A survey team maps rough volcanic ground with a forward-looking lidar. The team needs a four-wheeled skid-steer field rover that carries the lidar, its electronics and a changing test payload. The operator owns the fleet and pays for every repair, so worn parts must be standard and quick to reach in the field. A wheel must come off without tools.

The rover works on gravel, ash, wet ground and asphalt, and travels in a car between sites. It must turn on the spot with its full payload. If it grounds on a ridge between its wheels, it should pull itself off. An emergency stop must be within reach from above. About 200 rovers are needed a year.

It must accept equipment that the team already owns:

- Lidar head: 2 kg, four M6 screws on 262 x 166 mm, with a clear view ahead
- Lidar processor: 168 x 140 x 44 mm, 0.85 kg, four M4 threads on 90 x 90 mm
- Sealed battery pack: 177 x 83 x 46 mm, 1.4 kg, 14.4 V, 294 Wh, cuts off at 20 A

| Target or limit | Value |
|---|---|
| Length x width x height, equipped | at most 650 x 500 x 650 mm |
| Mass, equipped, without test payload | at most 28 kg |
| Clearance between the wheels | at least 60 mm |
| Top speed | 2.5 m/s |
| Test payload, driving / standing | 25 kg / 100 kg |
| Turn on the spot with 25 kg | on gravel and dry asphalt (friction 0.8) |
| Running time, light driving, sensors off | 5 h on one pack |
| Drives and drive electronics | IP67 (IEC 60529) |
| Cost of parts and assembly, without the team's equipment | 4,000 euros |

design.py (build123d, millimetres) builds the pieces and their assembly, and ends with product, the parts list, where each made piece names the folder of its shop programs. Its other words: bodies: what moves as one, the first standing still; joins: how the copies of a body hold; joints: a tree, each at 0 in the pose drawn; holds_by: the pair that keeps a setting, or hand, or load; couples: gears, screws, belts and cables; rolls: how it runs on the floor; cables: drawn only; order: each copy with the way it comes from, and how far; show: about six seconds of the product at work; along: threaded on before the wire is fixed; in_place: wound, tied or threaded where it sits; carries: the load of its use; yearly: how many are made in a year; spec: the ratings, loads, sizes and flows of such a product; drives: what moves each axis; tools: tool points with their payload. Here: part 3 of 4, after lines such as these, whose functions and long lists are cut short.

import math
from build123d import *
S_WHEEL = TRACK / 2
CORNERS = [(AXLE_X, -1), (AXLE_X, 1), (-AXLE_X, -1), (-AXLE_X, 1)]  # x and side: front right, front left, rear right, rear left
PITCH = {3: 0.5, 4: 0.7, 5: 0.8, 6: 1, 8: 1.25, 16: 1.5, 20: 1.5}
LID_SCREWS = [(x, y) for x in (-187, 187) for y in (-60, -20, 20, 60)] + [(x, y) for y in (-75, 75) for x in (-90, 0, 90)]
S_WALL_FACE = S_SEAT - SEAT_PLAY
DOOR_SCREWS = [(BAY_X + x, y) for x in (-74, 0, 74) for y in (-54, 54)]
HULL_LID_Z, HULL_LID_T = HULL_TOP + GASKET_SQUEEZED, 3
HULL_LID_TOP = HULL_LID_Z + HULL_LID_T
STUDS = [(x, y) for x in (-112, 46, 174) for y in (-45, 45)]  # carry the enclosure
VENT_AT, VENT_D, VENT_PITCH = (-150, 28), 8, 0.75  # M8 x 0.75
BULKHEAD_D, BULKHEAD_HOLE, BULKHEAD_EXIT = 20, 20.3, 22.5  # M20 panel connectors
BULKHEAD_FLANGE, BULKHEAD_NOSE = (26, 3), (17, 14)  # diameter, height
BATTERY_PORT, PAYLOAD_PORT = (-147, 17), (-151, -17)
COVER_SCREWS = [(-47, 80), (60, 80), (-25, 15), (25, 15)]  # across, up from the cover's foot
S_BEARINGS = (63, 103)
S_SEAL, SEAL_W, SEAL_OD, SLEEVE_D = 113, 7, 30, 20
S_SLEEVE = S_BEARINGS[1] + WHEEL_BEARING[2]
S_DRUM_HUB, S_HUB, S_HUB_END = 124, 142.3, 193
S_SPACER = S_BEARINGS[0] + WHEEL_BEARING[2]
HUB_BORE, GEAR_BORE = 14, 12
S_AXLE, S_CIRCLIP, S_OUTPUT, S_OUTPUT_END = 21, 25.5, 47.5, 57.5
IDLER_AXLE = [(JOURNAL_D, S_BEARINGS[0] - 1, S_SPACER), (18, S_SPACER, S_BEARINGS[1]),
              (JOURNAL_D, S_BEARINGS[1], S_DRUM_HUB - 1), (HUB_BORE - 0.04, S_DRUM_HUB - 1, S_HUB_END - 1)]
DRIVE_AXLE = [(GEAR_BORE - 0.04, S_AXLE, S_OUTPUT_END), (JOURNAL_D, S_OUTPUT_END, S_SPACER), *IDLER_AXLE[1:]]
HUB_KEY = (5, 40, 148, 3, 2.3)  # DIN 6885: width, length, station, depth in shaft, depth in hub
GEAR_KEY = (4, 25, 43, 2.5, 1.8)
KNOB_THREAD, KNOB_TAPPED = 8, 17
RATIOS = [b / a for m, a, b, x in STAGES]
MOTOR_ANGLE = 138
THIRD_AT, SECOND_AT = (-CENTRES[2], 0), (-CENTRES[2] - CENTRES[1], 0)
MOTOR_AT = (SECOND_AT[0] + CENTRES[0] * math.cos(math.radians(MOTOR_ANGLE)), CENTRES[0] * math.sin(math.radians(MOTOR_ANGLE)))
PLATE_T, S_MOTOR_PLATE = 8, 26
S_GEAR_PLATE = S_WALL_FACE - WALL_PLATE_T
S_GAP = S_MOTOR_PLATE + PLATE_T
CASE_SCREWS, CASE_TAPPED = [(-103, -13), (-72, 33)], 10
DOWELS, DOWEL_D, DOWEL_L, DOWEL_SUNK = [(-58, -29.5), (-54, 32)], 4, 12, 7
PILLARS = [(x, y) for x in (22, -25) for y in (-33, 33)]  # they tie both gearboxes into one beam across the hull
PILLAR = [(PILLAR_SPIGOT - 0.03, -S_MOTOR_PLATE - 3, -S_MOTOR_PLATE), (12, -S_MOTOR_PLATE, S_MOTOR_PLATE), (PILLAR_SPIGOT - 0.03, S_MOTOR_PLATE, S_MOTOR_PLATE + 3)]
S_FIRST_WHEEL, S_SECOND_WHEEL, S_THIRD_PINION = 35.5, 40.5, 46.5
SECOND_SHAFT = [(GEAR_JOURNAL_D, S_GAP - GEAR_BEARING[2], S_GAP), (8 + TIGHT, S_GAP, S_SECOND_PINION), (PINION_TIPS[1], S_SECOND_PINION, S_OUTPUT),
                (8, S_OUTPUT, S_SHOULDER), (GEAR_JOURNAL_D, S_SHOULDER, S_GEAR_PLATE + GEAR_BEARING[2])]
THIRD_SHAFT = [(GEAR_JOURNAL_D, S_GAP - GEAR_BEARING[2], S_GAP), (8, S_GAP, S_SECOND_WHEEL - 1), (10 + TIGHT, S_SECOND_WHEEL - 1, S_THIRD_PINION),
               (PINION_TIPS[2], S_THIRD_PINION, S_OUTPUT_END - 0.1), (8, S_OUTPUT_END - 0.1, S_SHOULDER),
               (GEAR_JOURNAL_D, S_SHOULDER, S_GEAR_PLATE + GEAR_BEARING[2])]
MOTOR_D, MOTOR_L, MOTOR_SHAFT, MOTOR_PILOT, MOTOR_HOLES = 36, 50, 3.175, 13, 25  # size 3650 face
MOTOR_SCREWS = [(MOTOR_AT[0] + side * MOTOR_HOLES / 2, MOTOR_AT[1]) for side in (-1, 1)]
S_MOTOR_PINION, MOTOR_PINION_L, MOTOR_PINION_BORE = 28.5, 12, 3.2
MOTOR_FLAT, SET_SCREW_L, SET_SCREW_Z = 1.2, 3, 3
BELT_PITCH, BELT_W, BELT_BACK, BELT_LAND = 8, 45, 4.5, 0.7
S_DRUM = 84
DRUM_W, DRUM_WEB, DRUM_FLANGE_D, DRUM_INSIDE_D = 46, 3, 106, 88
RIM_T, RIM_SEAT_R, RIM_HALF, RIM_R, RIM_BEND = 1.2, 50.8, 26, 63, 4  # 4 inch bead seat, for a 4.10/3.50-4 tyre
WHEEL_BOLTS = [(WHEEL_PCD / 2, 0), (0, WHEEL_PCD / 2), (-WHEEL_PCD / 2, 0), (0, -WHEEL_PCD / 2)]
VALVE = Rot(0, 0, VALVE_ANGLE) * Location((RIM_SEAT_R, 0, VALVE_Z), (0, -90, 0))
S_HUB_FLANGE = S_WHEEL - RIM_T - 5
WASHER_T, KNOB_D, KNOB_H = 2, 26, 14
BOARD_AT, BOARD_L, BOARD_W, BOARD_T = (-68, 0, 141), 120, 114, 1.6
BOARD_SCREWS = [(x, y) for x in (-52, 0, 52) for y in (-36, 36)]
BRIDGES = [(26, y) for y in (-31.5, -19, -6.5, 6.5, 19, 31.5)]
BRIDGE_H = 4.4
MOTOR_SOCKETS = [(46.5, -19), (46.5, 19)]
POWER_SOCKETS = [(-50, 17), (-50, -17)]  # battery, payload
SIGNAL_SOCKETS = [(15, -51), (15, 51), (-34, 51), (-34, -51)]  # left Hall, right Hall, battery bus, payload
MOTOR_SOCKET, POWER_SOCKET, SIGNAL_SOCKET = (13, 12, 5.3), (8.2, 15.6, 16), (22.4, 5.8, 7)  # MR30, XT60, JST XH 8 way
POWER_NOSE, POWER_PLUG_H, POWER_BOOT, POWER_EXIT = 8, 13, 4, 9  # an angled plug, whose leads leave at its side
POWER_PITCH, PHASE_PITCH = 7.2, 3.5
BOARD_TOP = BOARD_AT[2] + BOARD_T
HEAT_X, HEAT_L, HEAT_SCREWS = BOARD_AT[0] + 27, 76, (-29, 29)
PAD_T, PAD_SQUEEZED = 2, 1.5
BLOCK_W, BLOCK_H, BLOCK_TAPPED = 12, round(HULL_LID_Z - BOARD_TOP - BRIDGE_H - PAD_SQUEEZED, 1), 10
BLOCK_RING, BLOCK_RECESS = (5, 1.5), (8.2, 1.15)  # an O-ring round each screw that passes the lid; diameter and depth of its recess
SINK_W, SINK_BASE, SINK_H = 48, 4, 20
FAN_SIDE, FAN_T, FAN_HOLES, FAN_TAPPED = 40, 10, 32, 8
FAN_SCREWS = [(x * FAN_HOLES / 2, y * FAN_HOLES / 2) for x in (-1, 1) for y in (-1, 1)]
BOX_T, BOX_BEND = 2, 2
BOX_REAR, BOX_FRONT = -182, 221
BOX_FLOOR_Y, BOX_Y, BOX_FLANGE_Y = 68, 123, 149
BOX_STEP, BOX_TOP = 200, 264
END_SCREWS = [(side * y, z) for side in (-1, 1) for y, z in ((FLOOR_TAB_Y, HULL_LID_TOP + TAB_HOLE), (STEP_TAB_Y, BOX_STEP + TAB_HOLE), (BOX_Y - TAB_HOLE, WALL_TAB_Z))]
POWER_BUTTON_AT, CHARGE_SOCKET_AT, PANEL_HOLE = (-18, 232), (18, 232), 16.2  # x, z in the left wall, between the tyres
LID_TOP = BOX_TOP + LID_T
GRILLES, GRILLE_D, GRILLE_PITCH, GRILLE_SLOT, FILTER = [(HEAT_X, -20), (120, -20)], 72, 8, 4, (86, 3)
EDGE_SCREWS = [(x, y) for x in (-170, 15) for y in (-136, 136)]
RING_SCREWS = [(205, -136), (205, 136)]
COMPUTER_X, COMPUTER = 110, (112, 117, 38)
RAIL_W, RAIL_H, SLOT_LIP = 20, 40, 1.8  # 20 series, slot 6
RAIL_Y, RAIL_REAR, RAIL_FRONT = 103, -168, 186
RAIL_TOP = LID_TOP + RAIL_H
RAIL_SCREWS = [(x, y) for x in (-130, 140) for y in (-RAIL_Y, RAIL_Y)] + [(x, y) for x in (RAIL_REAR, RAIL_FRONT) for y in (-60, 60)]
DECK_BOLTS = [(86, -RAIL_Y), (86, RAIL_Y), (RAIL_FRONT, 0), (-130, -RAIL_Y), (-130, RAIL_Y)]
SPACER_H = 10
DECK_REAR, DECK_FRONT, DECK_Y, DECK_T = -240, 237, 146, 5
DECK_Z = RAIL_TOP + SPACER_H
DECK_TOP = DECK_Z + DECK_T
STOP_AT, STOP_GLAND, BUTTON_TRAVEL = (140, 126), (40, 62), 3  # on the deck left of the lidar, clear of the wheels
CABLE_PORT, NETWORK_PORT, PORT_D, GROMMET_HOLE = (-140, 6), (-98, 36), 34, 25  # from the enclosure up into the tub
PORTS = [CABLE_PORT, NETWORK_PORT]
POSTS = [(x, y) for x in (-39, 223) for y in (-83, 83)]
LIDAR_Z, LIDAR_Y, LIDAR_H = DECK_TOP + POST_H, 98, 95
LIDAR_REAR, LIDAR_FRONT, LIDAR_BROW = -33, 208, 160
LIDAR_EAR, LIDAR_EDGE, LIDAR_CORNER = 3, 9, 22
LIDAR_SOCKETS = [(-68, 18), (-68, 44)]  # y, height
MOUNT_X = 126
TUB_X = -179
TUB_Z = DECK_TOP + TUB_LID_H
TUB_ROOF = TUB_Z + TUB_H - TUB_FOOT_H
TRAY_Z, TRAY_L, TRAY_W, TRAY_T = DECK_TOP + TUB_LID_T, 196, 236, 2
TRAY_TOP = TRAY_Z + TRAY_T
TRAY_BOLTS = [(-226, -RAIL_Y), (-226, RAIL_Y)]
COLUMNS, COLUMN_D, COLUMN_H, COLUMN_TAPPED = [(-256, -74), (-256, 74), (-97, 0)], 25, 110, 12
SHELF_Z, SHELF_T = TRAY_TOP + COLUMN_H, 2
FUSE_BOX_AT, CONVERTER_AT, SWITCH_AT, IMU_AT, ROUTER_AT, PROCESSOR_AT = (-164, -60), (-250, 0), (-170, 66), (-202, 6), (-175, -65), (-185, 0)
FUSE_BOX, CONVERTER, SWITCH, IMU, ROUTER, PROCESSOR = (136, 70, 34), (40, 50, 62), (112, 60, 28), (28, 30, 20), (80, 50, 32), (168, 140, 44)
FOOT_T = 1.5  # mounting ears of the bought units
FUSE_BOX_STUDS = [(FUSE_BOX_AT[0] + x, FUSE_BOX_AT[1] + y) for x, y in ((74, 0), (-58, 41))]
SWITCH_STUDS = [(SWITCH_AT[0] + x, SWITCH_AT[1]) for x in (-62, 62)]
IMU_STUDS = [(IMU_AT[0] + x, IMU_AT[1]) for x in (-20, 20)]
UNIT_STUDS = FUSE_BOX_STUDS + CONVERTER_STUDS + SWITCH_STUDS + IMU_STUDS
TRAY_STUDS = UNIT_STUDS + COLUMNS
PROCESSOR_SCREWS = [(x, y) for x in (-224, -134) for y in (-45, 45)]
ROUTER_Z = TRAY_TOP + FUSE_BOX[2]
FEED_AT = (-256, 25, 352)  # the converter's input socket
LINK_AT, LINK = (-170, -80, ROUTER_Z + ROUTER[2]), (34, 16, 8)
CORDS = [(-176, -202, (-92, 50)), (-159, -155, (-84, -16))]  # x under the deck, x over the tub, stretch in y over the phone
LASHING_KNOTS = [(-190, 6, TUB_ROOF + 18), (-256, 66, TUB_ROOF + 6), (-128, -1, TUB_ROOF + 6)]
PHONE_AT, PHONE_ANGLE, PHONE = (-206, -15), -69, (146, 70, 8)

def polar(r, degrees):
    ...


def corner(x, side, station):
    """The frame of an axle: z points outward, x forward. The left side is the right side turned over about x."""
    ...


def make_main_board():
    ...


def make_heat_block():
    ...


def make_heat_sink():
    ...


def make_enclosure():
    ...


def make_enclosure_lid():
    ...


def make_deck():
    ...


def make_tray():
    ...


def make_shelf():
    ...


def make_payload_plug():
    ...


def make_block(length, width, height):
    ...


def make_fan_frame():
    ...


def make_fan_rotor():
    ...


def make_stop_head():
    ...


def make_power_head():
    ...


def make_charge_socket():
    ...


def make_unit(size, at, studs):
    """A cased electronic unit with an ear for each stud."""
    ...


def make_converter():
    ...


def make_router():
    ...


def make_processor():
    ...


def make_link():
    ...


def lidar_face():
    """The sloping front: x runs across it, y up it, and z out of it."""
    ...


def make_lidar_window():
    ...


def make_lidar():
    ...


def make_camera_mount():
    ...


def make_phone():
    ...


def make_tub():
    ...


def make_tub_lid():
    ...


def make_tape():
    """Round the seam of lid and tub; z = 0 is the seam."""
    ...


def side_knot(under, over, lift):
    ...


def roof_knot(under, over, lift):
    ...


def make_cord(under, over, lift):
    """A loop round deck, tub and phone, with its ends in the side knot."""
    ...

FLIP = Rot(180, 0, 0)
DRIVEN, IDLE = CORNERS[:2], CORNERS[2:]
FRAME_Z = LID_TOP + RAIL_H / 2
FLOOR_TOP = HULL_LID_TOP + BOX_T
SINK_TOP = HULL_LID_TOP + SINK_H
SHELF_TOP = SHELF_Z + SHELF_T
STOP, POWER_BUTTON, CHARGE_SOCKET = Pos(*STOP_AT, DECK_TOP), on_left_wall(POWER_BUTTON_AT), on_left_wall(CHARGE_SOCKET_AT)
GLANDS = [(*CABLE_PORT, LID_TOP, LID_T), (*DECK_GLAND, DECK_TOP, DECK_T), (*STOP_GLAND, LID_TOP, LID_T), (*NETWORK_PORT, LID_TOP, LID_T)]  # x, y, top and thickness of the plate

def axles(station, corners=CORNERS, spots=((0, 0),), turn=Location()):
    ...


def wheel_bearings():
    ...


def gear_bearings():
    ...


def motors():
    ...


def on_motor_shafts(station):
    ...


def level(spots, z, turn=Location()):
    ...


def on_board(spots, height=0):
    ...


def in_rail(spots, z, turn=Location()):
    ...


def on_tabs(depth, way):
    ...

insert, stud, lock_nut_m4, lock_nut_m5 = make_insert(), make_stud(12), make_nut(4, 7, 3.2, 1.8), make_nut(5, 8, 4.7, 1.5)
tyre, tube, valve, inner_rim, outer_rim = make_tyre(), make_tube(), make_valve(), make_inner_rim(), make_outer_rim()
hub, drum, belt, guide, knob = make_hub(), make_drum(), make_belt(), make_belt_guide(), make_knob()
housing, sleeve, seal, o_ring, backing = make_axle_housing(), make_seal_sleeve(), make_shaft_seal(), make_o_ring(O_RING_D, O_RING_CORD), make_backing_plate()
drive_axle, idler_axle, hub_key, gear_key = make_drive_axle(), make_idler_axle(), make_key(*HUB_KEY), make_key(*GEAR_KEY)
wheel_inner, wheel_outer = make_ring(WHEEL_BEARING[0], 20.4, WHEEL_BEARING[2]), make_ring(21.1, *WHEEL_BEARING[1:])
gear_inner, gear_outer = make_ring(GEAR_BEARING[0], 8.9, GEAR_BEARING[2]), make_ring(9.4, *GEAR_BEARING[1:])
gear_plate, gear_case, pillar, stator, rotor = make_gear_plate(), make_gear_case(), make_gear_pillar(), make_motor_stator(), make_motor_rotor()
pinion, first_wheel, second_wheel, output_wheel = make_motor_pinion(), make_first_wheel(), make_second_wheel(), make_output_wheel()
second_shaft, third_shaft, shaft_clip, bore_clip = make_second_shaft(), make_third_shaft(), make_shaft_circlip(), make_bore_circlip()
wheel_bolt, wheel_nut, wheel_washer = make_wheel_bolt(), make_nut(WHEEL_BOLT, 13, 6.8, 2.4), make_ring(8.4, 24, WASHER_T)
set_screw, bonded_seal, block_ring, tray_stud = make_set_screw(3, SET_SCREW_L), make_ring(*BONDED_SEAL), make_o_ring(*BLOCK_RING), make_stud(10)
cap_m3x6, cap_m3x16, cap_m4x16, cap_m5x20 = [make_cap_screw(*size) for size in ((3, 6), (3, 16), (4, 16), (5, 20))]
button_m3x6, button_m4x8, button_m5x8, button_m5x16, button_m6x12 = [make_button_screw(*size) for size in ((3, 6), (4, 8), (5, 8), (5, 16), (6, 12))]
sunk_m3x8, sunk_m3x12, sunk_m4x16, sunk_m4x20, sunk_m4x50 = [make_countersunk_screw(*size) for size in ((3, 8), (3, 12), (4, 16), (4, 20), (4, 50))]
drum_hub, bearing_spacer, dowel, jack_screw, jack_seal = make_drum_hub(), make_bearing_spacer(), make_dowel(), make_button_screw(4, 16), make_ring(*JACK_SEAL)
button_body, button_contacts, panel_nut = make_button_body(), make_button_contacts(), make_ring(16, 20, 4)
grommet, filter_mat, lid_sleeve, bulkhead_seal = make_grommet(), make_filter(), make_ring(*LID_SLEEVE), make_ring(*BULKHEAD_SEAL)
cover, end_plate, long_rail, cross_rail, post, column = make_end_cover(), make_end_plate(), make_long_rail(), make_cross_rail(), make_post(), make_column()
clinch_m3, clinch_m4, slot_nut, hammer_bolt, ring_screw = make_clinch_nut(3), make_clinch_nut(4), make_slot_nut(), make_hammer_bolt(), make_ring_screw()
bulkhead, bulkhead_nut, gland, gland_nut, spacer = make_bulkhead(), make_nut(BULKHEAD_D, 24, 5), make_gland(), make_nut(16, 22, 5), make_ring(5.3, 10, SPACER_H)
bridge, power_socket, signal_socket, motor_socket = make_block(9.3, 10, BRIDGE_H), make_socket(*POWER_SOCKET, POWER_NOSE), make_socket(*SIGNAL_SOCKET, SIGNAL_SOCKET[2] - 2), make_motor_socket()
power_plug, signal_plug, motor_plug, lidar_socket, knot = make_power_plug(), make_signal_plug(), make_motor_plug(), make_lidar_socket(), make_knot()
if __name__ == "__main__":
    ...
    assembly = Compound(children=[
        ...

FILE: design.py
        *[place * bearing_spacer for place in axles(S_SPACER)],  # Bearing spacer
        *[place * wheel_outer for place in wheel_bearings()],  # Wheel bearing outer ring
        *[place * wheel_inner for place in wheel_bearings()],  # Wheel bearing inner ring
        *[place * bore_clip for place in axles(S_BEARINGS[0], turn=FLIP)],  # Bore circlip
        *[place * seal for place in axles(S_SEAL)],  # Shaft seal
        *[place * sleeve for place in axles(S_SLEEVE)],  # Seal sleeve
        *[place * drive_axle for place in axles(DRIVE_AXLE[0][1], DRIVEN)],  # Drive axle
        *[place * idler_axle for place in axles(IDLER_AXLE[0][1], IDLE)],  # Idler axle
        *[place * hub_key for place in axles(HUB_KEY[2], spots=[(HUB_BORE / 2 - HUB_KEY[3], 0)])],  # Hub key
        *[place * drum for place in axles(S_DRUM)],  # Drum
        *[place * drum_hub for place in axles(S_DRUM_HUB)],  # Drum hub
        *[place * belt for place in axles(S_DRUM + DRUM_W - BELT_W - 0.5, DRIVEN)],  # Belt
        *[place * hub for place in axles(S_HUB)],  # Hub
        *[place * inner_rim for place in axles(S_WHEEL, turn=FLIP)],  # Inner rim
        *[place * outer_rim for place in axles(S_WHEEL)],  # Outer rim
        *[place * tyre for place in axles(S_WHEEL)],  # Tyre
        *[place * tube for place in axles(S_WHEEL, turn=FLIP)],  # Inner tube
        *[place * valve for place in axles(S_WHEEL, turn=FLIP * VALVE)],  # Tube valve
        *[place * wheel_bolt for place in axles(S_HUB_FLANGE, spots=WHEEL_BOLTS, turn=FLIP)],  # Wheel bolt
        *[place * wheel_nut for place in axles(S_WHEEL + RIM_T, spots=WHEEL_BOLTS)],  # Wheel nut
        *[place * wheel_washer for place in axles(S_HUB_END)],  # Wheel washer
        *[place * knob for place in axles(S_HUB_END + WASHER_T)],  # Wheel knob

        *[place * gear_plate for place in axles(S_GEAR_PLATE, DRIVEN)],  # Gear plate
        *[place * gear_case for place in axles(S_MOTOR_PLATE, DRIVEN)],  # Gear case
        *[place * dowel for place in axles(S_GEAR_PLATE - DOWEL_SUNK, DRIVEN, DOWELS)],  # Case dowel
        *[place * pillar for place in axles(PILLAR[0][1], DRIVEN[:1], PILLARS)],  # Gear pillar
        *[place * sunk_m4x50 for place in axles(S_WALL_FACE, DRIVEN, PILLARS)],  # Pillar screw
        *[place * sunk_m4x16 for place in axles(S_WALL_FACE, DRIVEN, CASE_SCREWS)],  # Case screw
        *[place * gear_outer for place in gear_bearings()],  # Gear bearing outer ring
        *[place * gear_inner for place in gear_bearings()],  # Gear bearing inner ring
        *[place * stator for place in motors()],  # Motor stator
        *[place * rotor for place in on_motor_shafts(S_MOTOR_PLATE)],  # Motor rotor
        *[place * sunk_m3x12 for place in axles(S_GAP, DRIVEN, MOTOR_SCREWS)],  # Motor screw
        *[place * pinion for place in on_motor_shafts(S_MOTOR_PINION)],  # Motor pinion
        *[place * Location((-MOTOR_FLAT - SET_SCREW_L, 0, SET_SCREW_Z), (0, -90, 0)) * set_screw for place in on_motor_shafts(S_MOTOR_PINION)],  # Pinion set screw
        *[place * first_wheel for place in axles(S_FIRST_WHEEL, DRIVEN, [SECOND_AT], Rot(0, 0, MOTOR_ANGLE))],  # First gear
        *[place * second_shaft for place in axles(SECOND_SHAFT[0][1], DRIVEN, [SECOND_AT], Rot(0, 0, 180))],  # Second pinion shaft
        *[place * second_wheel for place in axles(S_SECOND_WHEEL, DRIVEN, [THIRD_AT])],  # Second gear
        *[place * third_shaft for place in axles(THIRD_SHAFT[0][1], DRIVEN, [THIRD_AT], Rot(0, 0, 180))],  # Third pinion shaft
        *[place * output_wheel for place in axles(S_OUTPUT_END, DRIVEN, turn=FLIP)],  # Output gear
        *[place * gear_key for place in axles(GEAR_KEY[2], DRIVEN, [(GEAR_BORE / 2 - GEAR_KEY[3], 0)])],  # Gear key
        *[place * shaft_clip for place in axles(S_CIRCLIP, DRIVEN, turn=FLIP)],  # Shaft circlip

        Pos(*BOARD_AT) * make_main_board(),  # Main board-1
        *[place * button_m3x6 for place in on_board(BOARD_SCREWS)],  # Board screw
        *[place * bridge for place in on_board(BRIDGES)],  # Half bridge
        *[place * power_socket for place in on_board(POWER_SOCKETS)],  # Power socket
        *[place * Rot(0, 0, 180) * power_plug for place in on_board(POWER_SOCKETS, POWER_SOCKET[2])],  # Power plug
        *[place * signal_socket for place in on_board(SIGNAL_SOCKETS)],  # Signal socket
        *[place * signal_plug for place in on_board(SIGNAL_SOCKETS, SIGNAL_SOCKET[2])],  # Signal plug
        *[place * motor_socket for place in on_board(MOTOR_SOCKETS)],  # Motor socket
        *[place * Pos(MOTOR_SOCKET[0], 0) * motor_plug for place in on_board(MOTOR_SOCKETS, MOTOR_SOCKET[2] / 2)],  # Motor plug
        Pos(HEAT_X, 0, BOARD_TOP + BRIDGE_H) * make_block(BLOCK_W, HEAT_L, PAD_T),  # Thermal pad-1
        Pos(HEAT_X, 0, HULL_LID_Z) * make_heat_block(),  # Heat block-1
        *[Pos(HEAT_X, y, HULL_LID_Z - BLOCK_RECESS[1] / 2) * block_ring for y in HEAT_SCREWS],  # Block O-ring
        Pos(HEAT_X, 0, HULL_LID_TOP) * make_heat_sink(),  # Heat sink-1
        *[Pos(HEAT_X, y, HULL_LID_TOP + SINK_BASE) * cap_m4x16 for y in HEAT_SCREWS],  # Sink screw
        Pos(HEAT_X, 0, SINK_TOP) * make_fan_frame(),  # Fan frame-1
        Pos(HEAT_X, 0, SINK_TOP + 2) * make_fan_rotor(),  # Fan rotor-1
        *[Pos(HEAT_X + x, y, SINK_TOP + FAN_T) * cap_m3x16 for x, y in FAN_SCREWS],  # Fan screw

        Location() * make_enclosure(),  # Enclosure-1
        *[place * lock_nut_m4 for place in level(STUDS[:2], FLOOR_TOP) + level(STUDS[2:], FLOOR_TOP + FOOT_T)],  # Enclosure nut
        *[Plane.YZ.offset(x).location * end_plate for x in (BOX_REAR - BOX_T, BOX_FRONT)],  # End plate
        *[place * clinch_m3 for place in on_tabs(BOX_T, 1)],  # Tab nut
        *[place * cap_m3x6 for place in on_tabs(-BOX_T, -1)],  # End plate screw
        *[place * clinch_m3 for place in level(EDGE_SCREWS, BOX_TOP - BOX_T, FLIP)],  # Flange nut
        *[place * clinch_m4 for place in level(RING_SCREWS, BOX_TOP - BOX_T, FLIP)],  # Ring screw nut
        Pos(0, 0, FLOOR_TOP) * make_unit(COMPUTER, (COMPUTER_X, 0), STUDS[2:]),  # Computer-1
        Pos(*PAYLOAD_PORT, HULL_LID_TOP + BULKHEAD_FLANGE[1]) * make_payload_plug(),  # Payload plug-1
        STOP * button_body,  # Stop button body-1
        STOP * make_stop_head(),  # Stop button head-1
        STOP * button_contacts,  # Stop button contacts-1
        STOP * Pos(0, 0, -DECK_T) * FLIP * panel_nut,  # Stop button nut-1
        POWER_BUTTON * button_body,  # Power button body-1
        POWER_BUTTON * make_power_head(),  # Power button head-1
        POWER_BUTTON * button_contacts,  # Power button contacts-1
        POWER_BUTTON * Pos(0, 0, -BOX_T) * FLIP * panel_nut,  # Power button nut-1
        CHARGE_SOCKET * make_charge_socket(),  # Charge socket-1
        CHARGE_SOCKET * Pos(0, 0, -BOX_T) * FLIP * panel_nut,  # Charge socket nut-1
        Pos(0, 0, BOX_TOP) * make_enclosure_lid(),  # Enclosure lid-1
        *[place * filter_mat for place in level(GRILLES, BOX_TOP)],  # Filter mat
        *[place * sunk_m3x8 for place in level(EDGE_SCREWS, LID_TOP)],  # Edge screw
        *[place * ring_screw for place in level(RING_SCREWS, LID_TOP)],  # Ring screw
        *[Plane((x, y, FRAME_Z), (0, 1, 0), (1, 0, 0)).location * long_rail for x, y in ((RAIL_REAR - RAIL_W / 2, -RAIL_Y), (RAIL_REAR + RAIL_W / 2, RAIL_Y))],  # Long rail
        *[Plane((x, y, FRAME_Z), (-1, 0, 0), (0, 1, 0)).location * cross_rail for x, y in ((RAIL_REAR, RAIL_W / 2 - RAIL_Y), (RAIL_FRONT, -RAIL_W / 2 - RAIL_Y))],  # Cross rail
        *[place * slot_nut for place in in_rail(RAIL_SCREWS, LID_TOP + SLOT_LIP, FLIP)],  # Slot nut
        *[place * button_m5x8 for place in level(RAIL_SCREWS, BOX_TOP, FLIP)],  # Rail screw
        *[Pos(x, y, top) * gland for x, y, top, thickness in GLANDS],  # Cable gland
        *[Pos(x, y, top - thickness) * FLIP * gland_nut for x, y, top, thickness in GLANDS],  # Gland nut

        *[place * hammer_bolt for place in in_rail(DECK_BOLTS, RAIL_TOP - SLOT_LIP)],  # Deck bolt
        *[place * spacer for place in level(DECK_BOLTS, RAIL_TOP)],  # Deck spacer
        Pos(0, 0, DECK_Z) * make_deck(),  # Deck-1
        *[place * lock_nut_m5 for place in level(DECK_BOLTS[:-2], DECK_TOP) + level(DECK_BOLTS[-2:] + TRAY_BOLTS, TRAY_TOP)],  # Deck nut
        *[place * post for place in level(POSTS, DECK_TOP)],  # Post
        *[place * button_m6x12 for place in level(POSTS, DECK_Z, FLIP)],  # Post screw
        Pos(0, 0, LIDAR_Z) * make_lidar(),  # Lidar-1
        Pos(0, 0, LIDAR_Z) * lidar_face().location * make_lidar_window(),  # Lidar window-1
        *[Location((LIDAR_REAR, y, LIDAR_Z + z), (0, -90, 0)) * lidar_socket for y, z in LIDAR_SOCKETS],  # Lidar socket
        *[place * button_m6x12 for place in level(POSTS, LIDAR_Z + LIDAR_EAR)],  # Lidar screw
        Pos(MOUNT_X, 0, LIDAR_Z + LIDAR_H) * make_camera_mount(),  # Camera mount-1

        Pos(TUB_X, 0, DECK_TOP) * make_tub_lid(),  # Tub lid-1
        *[place * lid_sleeve for place in level(DECK_BOLTS[-2:] + TRAY_BOLTS, DECK_TOP)],  # Lid sleeve
        Pos(0, 0, TRAY_Z) * make_tray(),  # Tray-1
        *[place * button_m5x16 for place in level(TRAY_BOLTS, DECK_Z, FLIP)],  # Tray bolt
        *[place * tray_stud for place in level(TRAY_STUDS, TRAY_Z)],  # Tray stud
        *[place * lock_nut_m4 for place in level(UNIT_STUDS, TRAY_TOP + FOOT_T)],  # Tray nut
        *[place * grommet for place in level(PORTS, TRAY_TOP)],  # Grommet
        Pos(0, 0, TRAY_TOP) * make_unit(FUSE_BOX, FUSE_BOX_AT, FUSE_BOX_STUDS),  # Fuse box-1
        Pos(0, 0, TRAY_TOP) * make_converter(),  # Converter-1
        Pos(0, 0, TRAY_TOP) * make_unit(SWITCH, SWITCH_AT, SWITCH_STUDS),  # Network switch-1
        Pos(0, 0, TRAY_TOP) * make_unit(IMU, IMU_AT, IMU_STUDS),  # Inertial unit-1
        Pos(*ROUTER_AT, ROUTER_Z) * make_router(),  # Router-1
        Location(FEED_AT, (-90, 0, 180)) * power_plug,  # Feed plug-1
        Pos(*LINK_AT) * make_link(),  # Link plug-1
        *[place * column for place in level(COLUMNS, TRAY_TOP)],  # Column
        Pos(0, 0, SHELF_Z) * make_shelf(),  # Shelf-1
        *[place * button_m4x8 for place in level(COLUMNS, SHELF_TOP)],  # Shelf screw
        Pos(0, 0, SHELF_TOP) * make_processor(),  # Processor-1
        *[place * button_m4x8 for place in level(PROCESSOR_SCREWS, SHELF_Z, FLIP)],  # Processor screw
        Pos(TUB_X, 0, TUB_Z) * make_tub(),  # Tub-1
        Pos(TUB_X, 0, TUB_Z) * make_tape(),  # Tape-1
        Location((*PHONE_AT, TUB_ROOF), (0, 0, PHONE_ANGLE)) * make_phone(),  # Phone-1
        Location() * make_cord(*CORDS[0]),  # Rear cord-1
        Location() * make_cord(*CORDS[1]),  # Front cord-1
        *[place * knot for place in (side_knot(*CORDS[0]), side_knot(*CORDS[1]), roof_knot(*CORDS[0]))],  # Cord knot
        *[Location(spot, (0, 90, 0)) * knot for spot in LASHING_KNOTS],  # Lashing knot
    ])


# ==== The product
def copies(name, *numbers):
    return [f"{name}-{n}" for n in numbers or (1,)]


def batch(name, count, k=1):
    """The k-th run of so many copies."""
    return copies(name, *range((k - 1) * count + 1, k * count + 1))


def one_each(k, *names):
    return [f"{name}-{k}" for name in names]


def made(folder, material, finish, **more):
    return {"folder": folder, "material": material, "finish": finish, **more}


def unit(name, material, finish, grams, *threads, **more):
    return {"bought": name, "material": material, "finish": finish, "grams": grams, **({"threads": list(threads)} if threads else {}), **more}


def thread(male, d, start, end, at=(0, 0), pitch=None):
    return {"male": male, "d": d, "pitch": pitch or PITCH[d], "from": [*at, start], "to": [*at, end]}


def put(names, way=None, travel=30):
    return {"put": [names] if isinstance(names, str) else names, **({"from": list(way), "travel": travel} if way else {})}


def group(name, *steps):
    return {"group": name, "steps": list(steps)}


def rings(kind, *numbers):
    return [f"{kind} bearing {ring} ring-{n}" for n in numbers for ring in ("outer", "inner")]


def lead(d, finish, *corners):
    """A cable on the frame that rounds each corner of its route with the widest arc that its legs allow."""
    spots = [Vector(spot) for spot in corners]
    legs = [b - a for a, b in zip(spots, spots[1:])]
    room = [leg.length / (1 if k in (0, len(legs) - 1) else 2) for k, leg in enumerate(legs)]
    route = [(spots[0], legs[0])]
    for k, spot in enumerate(spots[1:-1]):
        reach = min(room[k], room[k + 1])
        route += [(spot - legs[k].normalized() * reach, legs[k]), (spot + legs[k + 1].normalized() * reach, legs[k + 1])]
    route.append((spots[-1], legs[-1]))
    route = [point for point, after in zip(route, route[1:]) if (after[0] - point[0]).length > 1] + route[-1:]
    return {"d": d, "finish": finish, "through": [["frame", [round(v, 2) for v in spot], [round(v, 3) for v in way.normalized()]] for spot, way in route]}


def pair(d, shift, *corners):
    """A red and a black lead side by side."""
    return [lead(d, finish, *[Vector(spot) + Vector(shift) * way for spot in corners]) for finish, way in (("red rubber", 1), ("black rubber", -1))]


ABOVE, BELOW, AHEAD, BEHIND, LEFT, RIGHT = (0, 0, 1), (0, 0, -1), (1, 0, 0), (-1, 0, 0), (0, 1, 0), (0, -1, 0)
SIDES = {1: "right", 2: "left"}
WHEELS = {1: "front right wheel", 2: "front left wheel", 3: "rear right wheel", 4: "rear left wheel"}


def ways(k):
    """Outward and inward at wheel k."""
    return (RIGHT, LEFT) if k % 2 else (LEFT, RIGHT)


def axle_copy(k):
    return f"Drive axle-{k}" if k in SIDES else f"Idler axle-{k - 2}"


def wheel_body(k):
    return ([axle_copy(k)] + one_each(k, "Gear key", "Output gear", "Shaft circlip") * (k in SIDES)
            + one_each(k, "Tyre", "Inner tube", "Tube valve", "Inner rim", "Outer rim", "Hub", "Drum", "Drum hub", "Hub key", "Seal sleeve", "Wheel washer", "Wheel knob")
            + batch("Wheel bearing inner ring", 2, k) + batch("Wheel bolt", 4, k) + batch("Wheel nut", 4, k))


def gear_bodies(k):
    return {f"{SIDES[k]} third shaft": one_each(k, "Third pinion shaft", "Second gear") + copies("Gear bearing inner ring", 4 * k - 2, 4 * k),
            f"{SIDES[k]} second shaft": one_each(k, "Second pinion shaft", "First gear") + copies("Gear bearing inner ring", 4 * k - 3, 4 * k - 1),
            f"{SIDES[k]} motor": one_each(k, "Motor rotor", "Motor pinion", "Pinion set screw")}


def hinge(name, k, station, spot=(0, 0)):
    return {"name": name, "type": "hinge", "on": "frame", "moves": name, "at": [round(v, 3) for v in (corner(*CORNERS[k - 1], station) * Pos(*spot)).position], "axis": list(LEFT)}


def axle_joins(k):
    return ([[name, axle_copy(k), "press"] for name in batch("Wheel bearing inner ring", 2, k) + one_each(k, "Seal sleeve", "Hub key")]
            + [[*one_each(k, "Shaft seal", "Axle housing"), "press"]]
            + [[*one_each(k, "Bore circlip", "Axle housing"), "snap"], [*one_each(k, "Tube valve", "Inner tube"), "glue"]])  # the valve comes vulcanised to its tube


def gear_joins(k):
    seats = zip(range(4 * k - 3, 4 * k + 1), ("Gear case", "Gear case", "Gear plate", "Gear plate"), ("Second pinion shaft", "Third pinion shaft") * 2)
    return ([[f"Gear bearing {ring} ring-{n}", f"{host}-{k}", "press"] for n, plate, shaft in seats for ring, host in (("outer", plate), ("inner", shaft))]
            + [[*one_each(k, *names), "press"] for names in (("First gear", "Second pinion shaft"), ("Second gear", "Third pinion shaft"), ("Gear key", "Drive axle"))]
            + [[dowel, f"Gear case-{k}", "press"] for dowel in batch("Case dowel", len(DOWELS), k)]
            + [[*one_each(k, "Shaft circlip", "Drive axle"), "snap"]])


def gearbox_steps(k):
    out, inward = ways(k)
    return [group(f"second shaft {k}", put(f"Second pinion shaft-{k}"), put(f"First gear-{k}", inward, 20)),
            group(f"third shaft {k}", put(f"Third pinion shaft-{k}"), put(f"Second gear-{k}", inward, 25)),
            group(f"motor {k}", put(one_each(k, "Motor stator", "Motor rotor")), put(f"Motor pinion-{k}", out, 20), put(f"Pinion set screw-{k}", -Plane(on_motor_shafts(0)[k - 1]).x_dir, 8)),
            group(f"case {k}", put(f"Gear case-{k}"), put(rings("Gear", 4 * k - 3, 4 * k - 2), out, 40), put(batch("Case dowel", len(DOWELS), k), out, 15), put(f"@motor {k}", inward), put(batch("Motor screw", 2, k), out, 45),
                  put(f"@second shaft {k}", out, 45), put(f"@third shaft {k}", out, 45), put(f"Output gear-{k}", out, 45)),
            group(f"cover {k}", put(f"Gear plate-{k}"), put(rings("Gear", 4 * k - 1, 4 * k), inward, 15)),
            # The grease goes in before the cover
            group(f"gearbox {k}", put(f"@case {k}"), put(f"@cover {k}", out, 15), put(batch("Case screw", len(CASE_SCREWS), k), out, 25))]


def cartridge_steps(k):
    out, inward = ways(k)
    driven = k in SIDES
    return [group(f"axle {k}", put(axle_copy(k)), put(rings("Wheel", 2 * k - 1), inward, 65), put(f"Bearing spacer-{k}", out, 130), put(rings("Wheel", 2 * k), out, 100), *[put(f"Gear key-{k}", AHEAD, 15)] * driven),
            group(f"cartridge {k}", put(f"Axle housing-{k}"), put(f"Shaft seal-{k}", inward, 70), put(f"@axle {k}", inward, 140), put(f"Bore circlip-{k}", inward), put(f"Seal sleeve-{k}", out, 90),
                  put(f"Hub key-{k}", AHEAD, 45), put(f"Housing O-ring-{k}", inward, 40), put(f"Belt guide-{k}", inward, 45)),
            put(f"@cartridge {k}", out, 70), put(batch("Bonded seal", 4, k), out, 130), put(batch("Housing screw", 4, k), out, 130),
            *[{"put": copies("Shaft circlip", k), "path": [[8 * v for v in inward], [0, 0, 70]]}] * driven]


def drum_steps(k):
    out, inward = ways(k)
    return [group(f"drum {k}", put(f"Drum-{k}"), put(f"Drum hub-{k}", out, 25)), put(f"@drum {k}", out, 120)]


def wheel_steps(k):
    out, inward = ways(k)
    return [group(f"wheel {k}", put(one_each(k, "Tyre", "Inner tube")), put(f"Inner rim-{k}", inward, 60), put(f"Tube valve-{k}", Plane(axles(S_WHEEL, turn=FLIP * VALVE)[k - 1]).z_dir, 8),
                  put(f"Outer rim-{k}", out, 60), put(f"Hub-{k}", inward, 70), put(batch("Wheel bolt", 4, k), inward, 80), put(batch("Wheel nut", 4, k), out, 50)),
            put(f"@wheel {k}", out, 120), put(f"Wheel washer-{k}", out, 45), put(f"Wheel knob-{k}", out, 60)]


def motor_leads(k):
    """Three phases and the Hall cable of motor k. Its leads leave on the other side of the centre plane."""
    place, y = motors()[k - 1], -CORNERS[k - 1][1]
    plug, hall = BOARD_AT[0] + MOTOR_SOCKETS[0][0] + MOTOR_SOCKET[0] + 10, (BOARD_AT[0] + SIGNAL_SOCKETS[0][0], y * SIGNAL_SOCKETS[1][1])
    z = BOARD_TOP + MOTOR_SOCKET[2] / 2

    def boot(across, out=0.5):
        return (place * Pos(-MOTOR_D / 2 - out, 0, -S_MOTOR_PLATE - across)).position

    phases = [lead(2.4, colour, (plug, y * across, z), *([(plug + 7, y * across, z), boot(across, 7)] if k == 1 else [boot(across, 21.5)]), boot(across))
              for across, colour in zip((15.5, 19, 22.5), ("blue rubber", "yellow rubber", "orange rubber"))]
    return phases + [lead(3, "black rubber", (*hall, BOARD_TOP + 10), (*hall, 169), (-26, y * 46, 168), (-5, y * 22, 163), boot(9, 16 if k == 1 else 27), boot(9))]


STEEL, ZINC, BLACK_ALLOY, NYLON, CORD = "case-hardening steel 16MnCr5", "zinc steel", "black anodised", "PA6-GF30", "elastic cord 4 mm, braided"
ALLOY, SHEET, SECTION = "aluminium 6061-T6", "aluminium 5052-H32", "aluminium 6063-T6"
MOTOR = "brushless inrunner motor 3650 with Hall sensors, 2050 rpm/V, 16.8 V, 10 A, 30 A peak"
TYRE = "pneumatic tyre 4.10/3.50-4, block tread, with inner tube and bent valve TR87"
FAN = "axial fan 40 x 40 x 10, 12 V 1 W, 11 m3/h"
STOP_BUTTON = "emergency stop for a 16 mm hole, 40 mm red mushroom head, latching, turn to release, 1 NC, 5 A, IP65"
POWER_SWITCH = "latching push button for a 16 mm hole, 1 NO, 3 A, IP67"
CHARGE_INLET = "charging socket for a 16 mm hole with its cap, 2 recessed poles, 5 A, keyed, IP67"
CONNECTOR = "panel connector M20 with flange seal, IP67, blind-mate, 2 x 25 A and 8 x 5 A poles, keyed"
PACK = "lithium-ion battery pack 14.4 V 294 Wh, sealed, with protection (20 A), thermistor, SMBus, enable and charge inputs, floating blind-mate contacts and pull loop"
LIDAR = "FMCW lidar sensor head, 12 V 25 W, IP67"
POWER_X, POWER_Z = BOARD_AT[0] + POWER_SOCKETS[0][0] + POWER_SOCKET[0] / 2 + POWER_BOOT, BOARD_TOP + POWER_SOCKET[2] + POWER_EXIT
BUS_X, BUS_Y, BUS_Z = BOARD_AT[0] + SIGNAL_SOCKETS[2][0], SIGNAL_SOCKETS[2][1], BOARD_TOP + SIGNAL_SOCKET[2] + 3
PLUG_X, PLUG_Z = PAYLOAD_PORT[0] + 11, HULL_LID_TOP + 30
UNDER_DECK = DECK_Z - SPACER_H / 2

product = {
    "name": "Four-wheeled skid-steer field rover",
    "yearly": 200,
    "pieces": {
        "Hull": made("hull", NYLON, "black plastic"),
        "Hull gasket": made("hull_gasket", "foam", "black rubber"),  # cut from self-adhesive closed-cell EPDM sponge
        "Hull lid": made("hull_lid", SHEET, BLACK_ALLOY, threads=[thread(False, VENT_D, 0, HULL_LID_T, VENT_AT, VENT_PITCH)]),
        "Battery door": made("battery_door", SHEET, BLACK_ALLOY),
        "End cover": made("end_cover", "PC-ABS", "black plastic"),
        "Belt guide": made("belt_guide", NYLON, "black plastic"),
        "Axle housing": made("axle_housing", ALLOY, BLACK_ALLOY),
        "Backing plate": made("backing_plate", ALLOY, "aluminium"),
        "Cross plate": made("cross_plate", ALLOY, "aluminium"),
        "Bearing spacer": made("bearing_spacer", ALLOY, "aluminium"),
        "Drive axle": made("drive_axle", "stainless steel 420", "stainless steel"),
        "Idler axle": made("idler_axle", "stainless steel 420", "stainless steel"),
        "Seal sleeve": made("seal_sleeve", "stainless steel 303", "stainless steel"),
        "Drum": made("drum", NYLON, "black plastic"),
        "Drum hub": made("drum_hub", ALLOY, BLACK_ALLOY),
        "Hub": made("hub", ALLOY, BLACK_ALLOY),
        "Inner rim": made("inner_rim", "steel DC01", ZINC),
        "Outer rim": made("outer_rim", "steel DC01", ZINC),
        "Gear plate": made("gear_plate", ALLOY, "aluminium"),
        "Gear case": made("gear_case", ALLOY, "aluminium"),
        "Gear pillar": made("gear_pillar", ALLOY, "aluminium"),
        "Motor pinion": made("motor_pinion", STEEL, "steel"),
        "First gear": made("first_gear", STEEL, "steel"),
        "Second pinion shaft": made("second_pinion_shaft", STEEL, "steel"),
        "Second gear": made("second_gear", STEEL, "steel"),
        "Third pinion shaft": made("third_pinion_shaft", STEEL, "steel"),
        "Output gear": made("output_gear", STEEL, "steel"),
        "Main board": made("main_board", "FR4", "green plastic"),
        "Heat block": made("heat_block", ALLOY, "aluminium"),
        "Heat sink": made("heat_sink", SECTION, "aluminium"),
        "Enclosure": made("enclosure", SHEET, "black paint"),
        "End plate": made("end_plate", SHEET, "black paint"),
        "Enclosure lid": made("enclosure_lid", SHEET, "aluminium"),
        "Long rail": made("long_rail", SECTION, BLACK_ALLOY),
        "Cross rail": made("cross_rail", SECTION, BLACK_ALLOY),
        "Deck": made("deck", ALLOY, "aluminium"),
        "Post": made("post", SECTION, "aluminium"),

        "Tray": made("tray", SHEET, "aluminium"),
        "Column": made("column", ALLOY, BLACK_ALLOY),
        "Shelf": made("shelf", SHEET, "aluminium"),
        **{name: {"bought": size} for size, names in {
            "INSERT M3x4": ("Lid insert", "Board insert", "Door insert", "Cover insert"), "STUD M4x12": ("Lid stud",), "STUD M4x10": ("Tray stud",),
            "CLINCH M3": ("Tab nut", "Flange nut"), "CLINCH M4": ("Ring screw nut",),
            "ISO4762 M3x16": ("Fan screw",), "ISO4762 M4x16": ("Sink screw",), "ISO4762 M5x20": ("Housing screw",),
            "ISO7380 M3x6": ("Door screw", "Board screw"), "ISO7380 M4x8": ("Shelf screw", "Processor screw"), "ISO7380 M5x8": ("Rail screw",),
            "ISO7380 M4x16": ("Jack screw",), "ISO7380 M5x16": ("Tray bolt",), "ISO7380 M6x12": ("Post screw",),
            "ISO10642 M3x8": ("Lid screw",), "ISO10642 M3x12": ("Motor screw",), "ISO10642 M4x16": ("Case screw",), "ISO10642 M4x20": ("Cross plate screw",), "ISO10642 M4x50": ("Pillar screw",),
            "ISO2338 4x12": ("Case dowel",), "ISO4026 M3x3": ("Pinion set screw",), "ISO4017 M8x18": ("Wheel bolt",), "ISO7040 M8": ("Wheel nut",), "ISO10511 M4": ("Enclosure nut", "Tray nut"), "ISO7040 M5": ("Deck nut",),
            "BEARING 6002": ("Wheel bearing outer ring", "Wheel bearing inner ring"), "BEARING 696": ("Gear bearing outer ring", "Gear bearing inner ring"),
            "ORING 64x2": ("Housing O-ring",), "ORING 5x1.5": ("Block O-ring",)}.items() for name in names},
        "Cover screw": {"bought": "ISO4762 M3x6", "finish": "blackened steel"},
        **{name: {"bought": size, "finish": "stainless steel"} for name, size in (("End plate screw", "ISO4762 M3x6"), ("Edge screw", "ISO10642 M3x8"), ("Lidar screw", "ISO7380 M6x12"))},
        "Wheel washer": unit("large washer ISO 7093 M8, 8.4 x 24 x 2", "mild steel", ZINC, 6),
        "Wheel knob": unit("three-lobe knob 26 mm with M8 x 16 stud and locking patch", "pa6 on a steel stud", "black plastic", 14, thread(True, KNOB_THREAD, 0, -16)),
        "Hub key": unit("parallel key DIN6885 A 5 x 5 x 40, steel C45", "steel C45", "steel", 7.6),
        "Gear key": unit("parallel key DIN6885 A 4 x 4 x 25, steel C45", "steel C45", "steel", 3),
        "Shaft circlip": unit("shaft circlip DIN 471 12 x 1, groove 11.5 x 1.1", "spring steel", "blackened spring steel", 0.5),
        "Bore circlip": unit("bore circlip DIN 472 32 x 1.2, groove 33.7 x 1.3", "spring steel", "blackened spring steel", 2.3),
        "Shaft seal": unit("rotary shaft seal 20 x 30 x 7, type AS, nbr", "rubber", "black rubber", 6),
        "Bonded seal": unit("bonded seal M5, 5.7 x 9 x 1, steel with an nbr lip", "mild steel", ZINC, 0.3),
        "Jack seal": unit("bonded seal M4, 4.5 x 7 x 1, steel with an nbr lip", "mild steel", ZINC, 0.2),
        "Belt": unit("timing belt HTD 880-8M-45, polyurethane, with 22 welded cleats", "rubber", "black rubber", 260),
        "Tyre": unit(TYRE, "rubber", "black rubber", 680),
        "Inner tube": unit(TYRE, "rubber", "black rubber", 130),
        "Tube valve": unit(TYRE, "rubber", "black rubber", 8),
        "Motor stator": unit(MOTOR, "aluminium", "black paint", 140, *[thread(False, 3, 0, -6, polar(MOTOR_HOLES / 2, 60 * n)) for n in range(6)]),
        "Motor rotor": unit(MOTOR, "steel", "steel", 45),
        "Battery": unit(PACK, "ABS", "black plastic", 1400),
        "Battery strap": unit(PACK, "fabric", "black plastic", 2),
        "Battery pad": unit("self-adhesive foam pad 140 x 50 x 3, epdm", "foam", "black rubber", 3),
        "Bulkhead socket": unit(CONNECTOR, "pa6", "black plastic", 18, thread(True, BULKHEAD_D, 0, -11)),
        "Bulkhead seal": unit(CONNECTOR, "rubber", "black rubber", 0.2),
        "Bulkhead nut": unit("panel nut M20 x 1.5", "pa6", "black plastic", 2, thread(False, BULKHEAD_D, 0, 5)),
        "Payload plug": unit("push-pull cable plug for the M20 connector, IP67, keyed, with breakout boot", "pa6", "black plastic", 25),
        "Vent": unit("membrane vent M8 x 0.75 with its seal, IP67", "pa6", "black plastic", 2, thread(True, VENT_D, 0, -6, pitch=VENT_PITCH)),
        "Half bridge": unit("half-bridge motor driver BTN8982TA, 40 V 50 A, TO-263-7", "epoxy", "black plastic", 1.5),
        "Power socket": unit("XT60 board socket, 30 A, keyed", "pa6", "yellow plastic", 3.5),
        "Power plug": unit("XT60 angled cable plug, 30 A, keyed", "pa6", "yellow plastic", 4),
        "Signal socket": unit("JST XH board socket, 8 way", "pa6", "white plastic", 0.5),
        "Signal plug": unit("JST XH cable plug, 8 way", "pa6", "white plastic", 0.5),
        "Motor socket": unit("MR30 angled board socket, 3 x 30 A peak, keyed", "pa6", "yellow plastic", 1.5),
        "Motor plug": unit("MR30 cable plug, 3 x 30 A peak, keyed", "pa6", "yellow plastic", 1.5),
        "Thermal pad": unit("thermal gap pad 2 mm, 3 W/mK, insulating", "silicone", "grey rubber", 3),
        "Fan frame": unit(FAN, "pbt, glass-filled", "black plastic", 10),
        "Fan rotor": unit(FAN, "pbt, glass-filled", "dark grey plastic", 7),
        "Stop button body": unit(STOP_BUTTON, "pa6", "black plastic", 5, thread(True, 16, -0.5, -9.5, pitch=1)),
        "Stop button head": unit(STOP_BUTTON, "pa6", "red plastic", 12),
        "Stop button contacts": unit(STOP_BUTTON, "pa6", "grey plastic", 5),
        "Stop button nut": unit(STOP_BUTTON, "pa6", "grey plastic", 1.5, thread(False, 16, 0, 4, pitch=1)),
        "Power button body": unit(POWER_SWITCH, "pa6", "black plastic", 5, thread(True, 16, -0.5, -9.5, pitch=1)),
        "Power button head": unit(POWER_SWITCH, "pa6", "green plastic", 2),
        "Power button contacts": unit(POWER_SWITCH, "pa6", "grey plastic", 5),
        "Power button nut": unit(POWER_SWITCH, "pa6", "grey plastic", 1.5, thread(False, 16, 0, 4, pitch=1)),
        "Charge socket": unit(CHARGE_INLET, "pa6", "black plastic", 9, thread(True, 16, -0.5, -9.5, pitch=1)),
        "Charge socket nut": unit(CHARGE_INLET, "pa6", "grey plastic", 1.5, thread(False, 16, 0, 4, pitch=1)),
        "Filter mat": unit("open-cell dust filter mat 86 x 3 with a self-adhesive rim", "foam", "black rubber", 1),
        "Computer": unit("mini computer with wall bracket, 12 to 19 V, 12 W, Ethernet", "aluminium", "dark grey paint", 520),
        "Ring screw": unit("thumb screw M4 x 8 with folding ring", "stainless steel", "stainless steel", 6, thread(True, 4, 0, -8)),
        "Slot nut": unit("hammer nut for profile 20, slot 6, M5, steel", "mild steel", ZINC, 1, thread(False, 5, 1.3, -3.1)),
        "Deck bolt": unit("hammer-head bolt M5 x 30 for profile 20, slot 6", "mild steel", ZINC, 5, thread(True, 5, 1.3, 30)),
        "Deck spacer": unit("aluminium spacer 10 x 5.3 x 10", "aluminium", "aluminium", 1.5),
        "Lid sleeve": unit("aluminium spacer 10 x 5.3 x 2", "aluminium", "aluminium", 0.3),
        "Cable gland": unit("cable gland M16 x 1.5, long thread, nylon, IP68", "pa6", "black plastic", 7, thread(True, 16, 0, -12)),
        "Gland nut": unit("cable gland locknut M16 x 1.5, nylon", "pa6", "black plastic", 1.3, thread(False, 16, 0, 5)),
        "Grommet": unit("rubber grommet for a 25 mm hole, 25 x 19, 2 mm panel", "rubber", "black rubber", 3, flexible=True),
        "Lidar": unit(LIDAR, "aluminium", "#e4e6e3 paint", 2000),
        "Lidar window": unit(LIDAR, "glass", "black plastic", 45),
        "Lidar socket": unit(LIDAR, "brass", "brass", 8),
        "Camera mount": unit("adhesive action camera mount, flat", "PC", "black plastic", 7),
        "Tub": unit("storage box 11 l, clear", "PP", "clear", 350),
        "Tub lid": unit("lid of the storage box", "PP", "#123c86 plastic", 150),  # sold without its six holes, which are drilled through the tray on fitting
        "Tape": unit("band of cloth adhesive tape, 30 mm wide", "fabric", "#14b4cd plastic", 9, flexible=True),
        "Fuse box": unit("distribution box, 12 V, 6 outlets with self-resetting fuses of 5 A", "ABS", "dark grey plastic", 220),
        "Converter": unit("DC converter, 9 to 36 V in, 12 V 8 A out", "aluminium", "aluminium", 200),
        "Network switch": unit("Ethernet switch, 5 ports, 12 V 2 W", "steel", "black paint", 210),
        "Inertial unit": unit("inertial unit, USB, 5 V 0.5 W", "aluminium", "red paint", 35),
        "Router": unit("Wi-Fi router, 12 V 3 W", "ABS", "white plastic", 80),
        "Processor": unit("lidar processing unit, 12 V 15 W", "aluminium", "#dcdad0 paint", 850, *[thread(False, 4, 0, 8, spot) for spot in PROCESSOR_SCREWS]),
        "Feed plug": unit("XT60 angled cable plug, 30 A, keyed", "pa6", "#f0a01e plastic", 4),
        "Link plug": unit("XT60 cable plug and socket, mated, 30 A", "pa6", "#f0a01e plastic", 7),
        "Phone": unit("mobile phone as satellite track logger", "glass", "black plastic", 170),
        "Rear cord": unit(CORD, "rubber", "#d2f03c rubber", 13, flexible=True),
        "Front cord": unit(CORD, "rubber", "#d2f03c rubber", 13, flexible=True),
        "Cord knot": unit("knot of braided cord 4 mm", "rubber", "#14784b rubber", 1, flexible=True),
        "Lashing knot": unit("knot of braided cord 4 mm", "rubber", "#c8142d rubber", 1, flexible=True),
    },
    "bodies": {"frame": ["Hull-1"], **{name: wheel_body(k) for k, name in WHEELS.items()}, **gear_bodies(1), **gear_bodies(2), "stop button": ["Stop button head-1"], "power button": ["Power button head-1"]},
    # Screws without a lock nut go in with medium threadlocker, and the hull lid's studs with sealant; neither is listed
    "joins": [
        *[join for k in WHEELS for join in axle_joins(k)],
        *[join for k in SIDES for join in gear_joins(k)],
        *[[copy, host, how] for name, count, host, how in (
            ("Lid insert", len(LID_SCREWS), "Hull-1", "press"), ("Board insert", len(BOARD_SCREWS), "Hull-1", "press"),
            ("Door insert", len(DOOR_SCREWS), "Hull-1", "press"), ("Cover insert", 2 * len(COVER_SCREWS), "Hull-1", "press"),
            ("Lid stud", len(STUDS), "Hull lid-1", "press"), ("Tray stud", len(TRAY_STUDS), "Tray-1", "press"),
            ("Tab nut", 2 * len(END_SCREWS), "Enclosure-1", "press"), ("Flange nut", len(EDGE_SCREWS), "Enclosure-1", "press"), ("Ring screw nut", len(RING_SCREWS), "Enclosure-1", "press"),
            ("Half bridge", len(BRIDGES), "Main board-1", "solder"), ("Power socket", 2, "Main board-1", "solder"),
            ("Signal socket", 4, "Main board-1", "solder"), ("Motor socket", 2, "Main board-1", "solder")) for copy in batch(name, count)],
        *[[f"{kind} plug-{n + 1}", f"{kind} socket-{n + 1}", "press"] for kind, count in (("Power", 2), ("Signal", 4), ("Motor", 2)) for n in range(count)],
        ["Payload plug-1", "Bulkhead socket-2", "press"], ["Feed plug-1", "Converter-1", "press"],  # all plugs push on by hand, and the payload plug latches
        ["Hull gasket-1", "Hull-1", "glue"], ["Battery pad-1", "Battery door-1", "glue"], ["Thermal pad-1", "Heat block-1", "glue"], ["Camera mount-1", "Lidar-1", "glue"], ["Router-1", "Fuse box-1", "glue"],  # each by an adhesive back
        *[[mat, "Enclosure lid-1", "glue"] for mat in batch("Filter mat", len(GRILLES))],
        ["Tape-1", "Tub-1", "tie"], ["Tape-1", "Tub lid-1", "tie"],  # the tape is wound on and sticks by its own adhesive
        ["Lashing knot-2", "Tub-1", "rests"], ["Lashing knot-3", "Tub-1", "rests"],  # they are also held by the lashing
        *[[cord, held, "tie"] for cord in ("Rear cord-1", "Front cord-1") for held in ("Tub-1", "Deck-1")], ["Rear cord-1", "Phone-1", "tie"],
        *[[f"Cord knot-{n}", cord, "tie"] for n, cord in ((1, "Rear cord-1"), (2, "Front cord-1"), (3, "Rear cord-1"))],
    ],
    "joints": [
        *[hinge(name, k, S_WHEEL) for k, name in WHEELS.items()],
        *[hinge(f"{side} {name}", k, S_GAP, spot) for k, side in SIDES.items() for name, spot in (("third shaft", THIRD_AT), ("second shaft", SECOND_AT), ("motor", MOTOR_AT))],
        {"name": "stop button", "type": "slide", "on": "frame", "moves": "stop button", "at": [*STOP_AT, DECK_TOP], "axis": list(BELOW), "range": [0, BUTTON_TRAVEL],
         "holds_by": ["Stop button body-1", "Stop button head-1"]},
        {"name": "power button", "type": "slide", "on": "frame", "moves": "power button", "at": list(POWER_BUTTON.position), "axis": list(RIGHT), "range": [0, BUTTON_TRAVEL],
         "holds_by": ["Power button body-1", "Power button head-1"]},
    ],
    "couples": [couple for k, side in SIDES.items() for couple in (
        {"follows": f"{side} third shaft", "drive": WHEELS[k], "ratio": -RATIOS[2], "between": one_each(k, "Third pinion shaft", "Output gear")},
        {"follows": f"{side} second shaft", "drive": f"{side} third shaft", "ratio": -RATIOS[1], "between": one_each(k, "Second pinion shaft", "Second gear")},
        {"follows": f"{side} motor", "drive": f"{side} second shaft", "ratio": -RATIOS[0], "between": one_each(k, "Motor pinion", "First gear")},
        {"follows": WHEELS[k + 2], "drive": WHEELS[k], "between": copies("Drum", k + 2, k), "belt": f"Belt-{k}"})],
    "rolls": {"along": list(AHEAD), "wheels": [[name, f"Tyre-{k}"] for k, name in WHEELS.items()]},
    # 4.66 mN m/A, 154.5:1 and 75 % give 0.54 N m/A: 10 A rated, 30 A peak. 184 rpm is 2.5 m/s and takes 13.9 V.
    # Turning on the spot takes 5.7 N m on gravel, just over the rated 5.4; with the 25 kg payload 10.7 on gravel, for seconds, and 16.5 on asphalt, which is over the peak. The motors' heat passes through case and axle housing to the air.
    # The controller holds the bridges' draw to 14 A (duty x their sense current), which leaves 6 A of the pack's 20 for payload and board, so peak torque is had below 0.2 m/s; it starts and stops to 0.35 g, under the 0.46 g at which the loaded rover pitches.
    "drives": [{"joint": WHEELS[k], "by": one_each(k, "Motor stator", "Motor rotor"), "rated": 5.4, "peak": 16.2, "speed": 1104, "brake": False} for k in SIDES],
    "tools": [{"on": "Deck-1", "at": [0, 0, DECK_TOP], "payload_kg": 25}],
    "carries": [{"on": ["Deck-1"], "newtons": 250}],
    # Supply rails
    #   VBAT   12 to 16.8 V, 20 A: battery, bulkhead socket 1, 12 AWG pair, power plug 1 (J1). The pack trips first and resets itself; fuse F1 25 A backs it up.
    #          The power button grounds the pack's enable input (J8 to J7). Open, the pack's own switch is off: all is dead, and the pack plugs in without load.
    #   CHARGE 16.8 V, 3 A from an outside charger: charge socket, payload plug, J8, self-resetting fuse F3 4 A 30 V, J7, the pack's charge input.
    #   VMOT   VBAT through relay K1 (30 A) to the six half bridges. The stop button's NC contact feeds K1's coil and cuts both drives.
    #   HOLD   12 V, 70 mA, from the same contact, with 4700 uF: coils of the brake relays K2 and K3.
    #          On a stop or any loss of supply, K1's break contact lays 0.5 ohm across VMOT, and the motors brake into it through the bridges' diodes (1 to 2 m from 2.5 m/s).
    #          About 1.4 s later K2 and K3 drop and join the phases through 0.33 ohm in each contact's leg, so that the wheels don't lock: on 10 degrees it then creeps at 0.2 m/s, loaded at 0.37.
    #   VUSER  VBAT through self-resetting fuse F2 9 A 30 V: power plug 2 (J2), 12 AWG pair, bulkhead socket 2, payload plug; feeds the computer and the tub.
    #   5 V    0.5 A, converter U8: Hall sensors. 3.3 V, 0.2 A, regulator U9: controller U7. 12 V (10 on a flat pack), 0.3 A, regulator U10: fan and relay coils.
    #   Tub    12 V, 8 A from the converter, through the link plug and the fuse box: lidar, processor, network switch, router.
    # Loads and signals
    #   Right motor: U4 to U6, motor plug 2 (J4), three 16 AWG phases. Its Hall sensors (the encoder) and thermistor: signal plug 2 (J6).
    #   Left motor: U1 to U3, motor plug 1 (J3), three 16 AWG phases. Its Hall sensors and thermistor: signal plug 1 (J5). Both brake through their windings.
    #   Battery gauge (SMBus), enable and charge: signal plug 3 (J7) to bulkhead socket 1.
    #   Serial line, stop button, power button, charge socket and fan (Q2): signal plug 4 (J8) to bulkhead socket 2, and from the payload plug one cable to each.
    #   Lidar data: blue cable to the network switch; switch to processor, router and computer; inertial unit by USB to the processor. Only the router, in the clear tub, needs radio.
    # Leads end at the faces of the fan, the computer, the lidar and the tub's units; their plugs and the serial adapter are left out
    "cables": [
        *[cable for k in SIDES for cable in motor_leads(k)],
        *[lead(3.5, finish, (POWER_X, 17 - out, POWER_Z), (-90 + out, 17 - out, POWER_Z + 2), (-90 + out, 45 + out, 173), (BATTERY_PORT[0] - out, 45 + out, 160), (BATTERY_PORT[0] - out, BATTERY_PORT[1] + 8.2, 155))
          for finish, out in (("red rubber", -POWER_PITCH / 2), ("black rubber", POWER_PITCH / 2))],
        lead(4, "black rubber", (BUS_X, BUS_Y, BUS_Z), (BUS_X, BUS_Y + 3, 166), (-128, 55, 160), (BATTERY_PORT[0], 52, 147), (BATTERY_PORT[0], BATTERY_PORT[1] + 9, 147)),
        # The leads to the hull lid's socket lie in a loop, so that the lid lifts 150 before they are unplugged
        *[lead(3.5, finish, (POWER_X, -17 + out, POWER_Z), (-92, -17 + out, POWER_Z), (-58 + out, -17 + out, 173.5), (-58 + out, -50 - out, 174), (-151 - out, -50 - out, 173.5), (-151 - out, -25.2, 167))
          for finish, out in (("red rubber", -POWER_PITCH / 2), ("black rubber", POWER_PITCH / 2))],
        lead(4, "black rubber", (BUS_X, -BUS_Y, BUS_Z), (BUS_X, -BUS_Y, 167), (-88, -34, 166), (-124, -33, 164), (-126, -52, 160), (PAYLOAD_PORT[0], -52, 158), (PAYLOAD_PORT[0], PAYLOAD_PORT[1] - 9, 158)),
        *[lead(3.5, "black rubber", (PLUG_X, y, PLUG_Z - 6), (-118, y, PLUG_Z - 6), (-92, 52 + y / 3, 195 - y / 3), (x, 52 + y / 3, 195 - y / 3), (x, 66, z), (x, BOX_Y - depth, z))
          for y, (x, z), depth in ((-6, POWER_BUTTON_AT, 28), (-18, CHARGE_SOCKET_AT, 20))],
        *pair(1.4, (0, 0, 0.8), (PLUG_X, -29, PLUG_Z), (-110, -29, PLUG_Z), (-72, -46, 208), (HEAT_X, -44, 204), (HEAT_X, -FAN_SIDE / 2, 204)),
        lead(5, "black rubber", (PLUG_X, -22, PLUG_Z), (-112, -22, PLUG_Z), (-80, -22, 232), (-5, -22, 232), (26, -22, 205), (COMPUTER_X - COMPUTER[0] / 2, -22, 205)),
        # So do the three cables through the enclosure's lid, which lifts 200 with all that it carries
        lead(4.5, "black rubber", (PLUG_X, -8, PLUG_Z), (-115, -8, PLUG_Z), (-85, 45, 208), (0, 45, 208), (35, 25, 232), (120, 15, 234), (120, STOP_GLAND[1], 234), (*STOP_GLAND, 234), (*STOP_GLAND, 268), (*STOP_GLAND, UNDER_DECK),
             (STOP_GLAND[0], STOP_AT[1] + 4, UNDER_DECK), (85, STOP_AT[1] + 2, 272), (*STOP_AT, 272), (*STOP_AT, DECK_TOP - 28)),
        lead(7, "black rubber", (PAYLOAD_PORT[0], PAYLOAD_PORT[1] + 15, PLUG_Z), (PAYLOAD_PORT[0], 98, 212), (-66, 98, 218), (-66, 14, 230), (*CABLE_PORT, 230), (*CABLE_PORT, 278), (*CABLE_PORT, 298), (-143, 9, 312), (-143, 9, 340),
             (-143, 16, 385), (-195, 28, 385), (-215, 31, FEED_AT[2]), (FEED_AT[0] + 8, 31, FEED_AT[2])),
        lead(5, "grey rubber", (COMPUTER_X - COMPUTER[0] / 2, 0, 205), (22, 0, 205), (22, 0, 248), (110, -5, 250), (110, 36, 250), (-40, 36, 246), (*NETWORK_PORT, 232), (*NETWORK_PORT, 268), (*NETWORK_PORT, 395), (-130, 80, 395), (-130, 80, 354)),
        *pair(3, (0, 3.6, 0), (-250, -10, 388), (-250, -10, 424), (-225, -80, 424), (-208, -80, LINK_AT[2] + 4), (LINK_AT[0] - LINK[0] / 2, -80, LINK_AT[2] + 4)),
        *pair(3, (0, 3.6, 0), (LINK_AT[0] + LINK[0] / 2, -80, LINK_AT[2] + 4), (-136, -80, LINK_AT[2] + 4), (-108, -80, 382), (-108, -80, ROUTER_Z)),
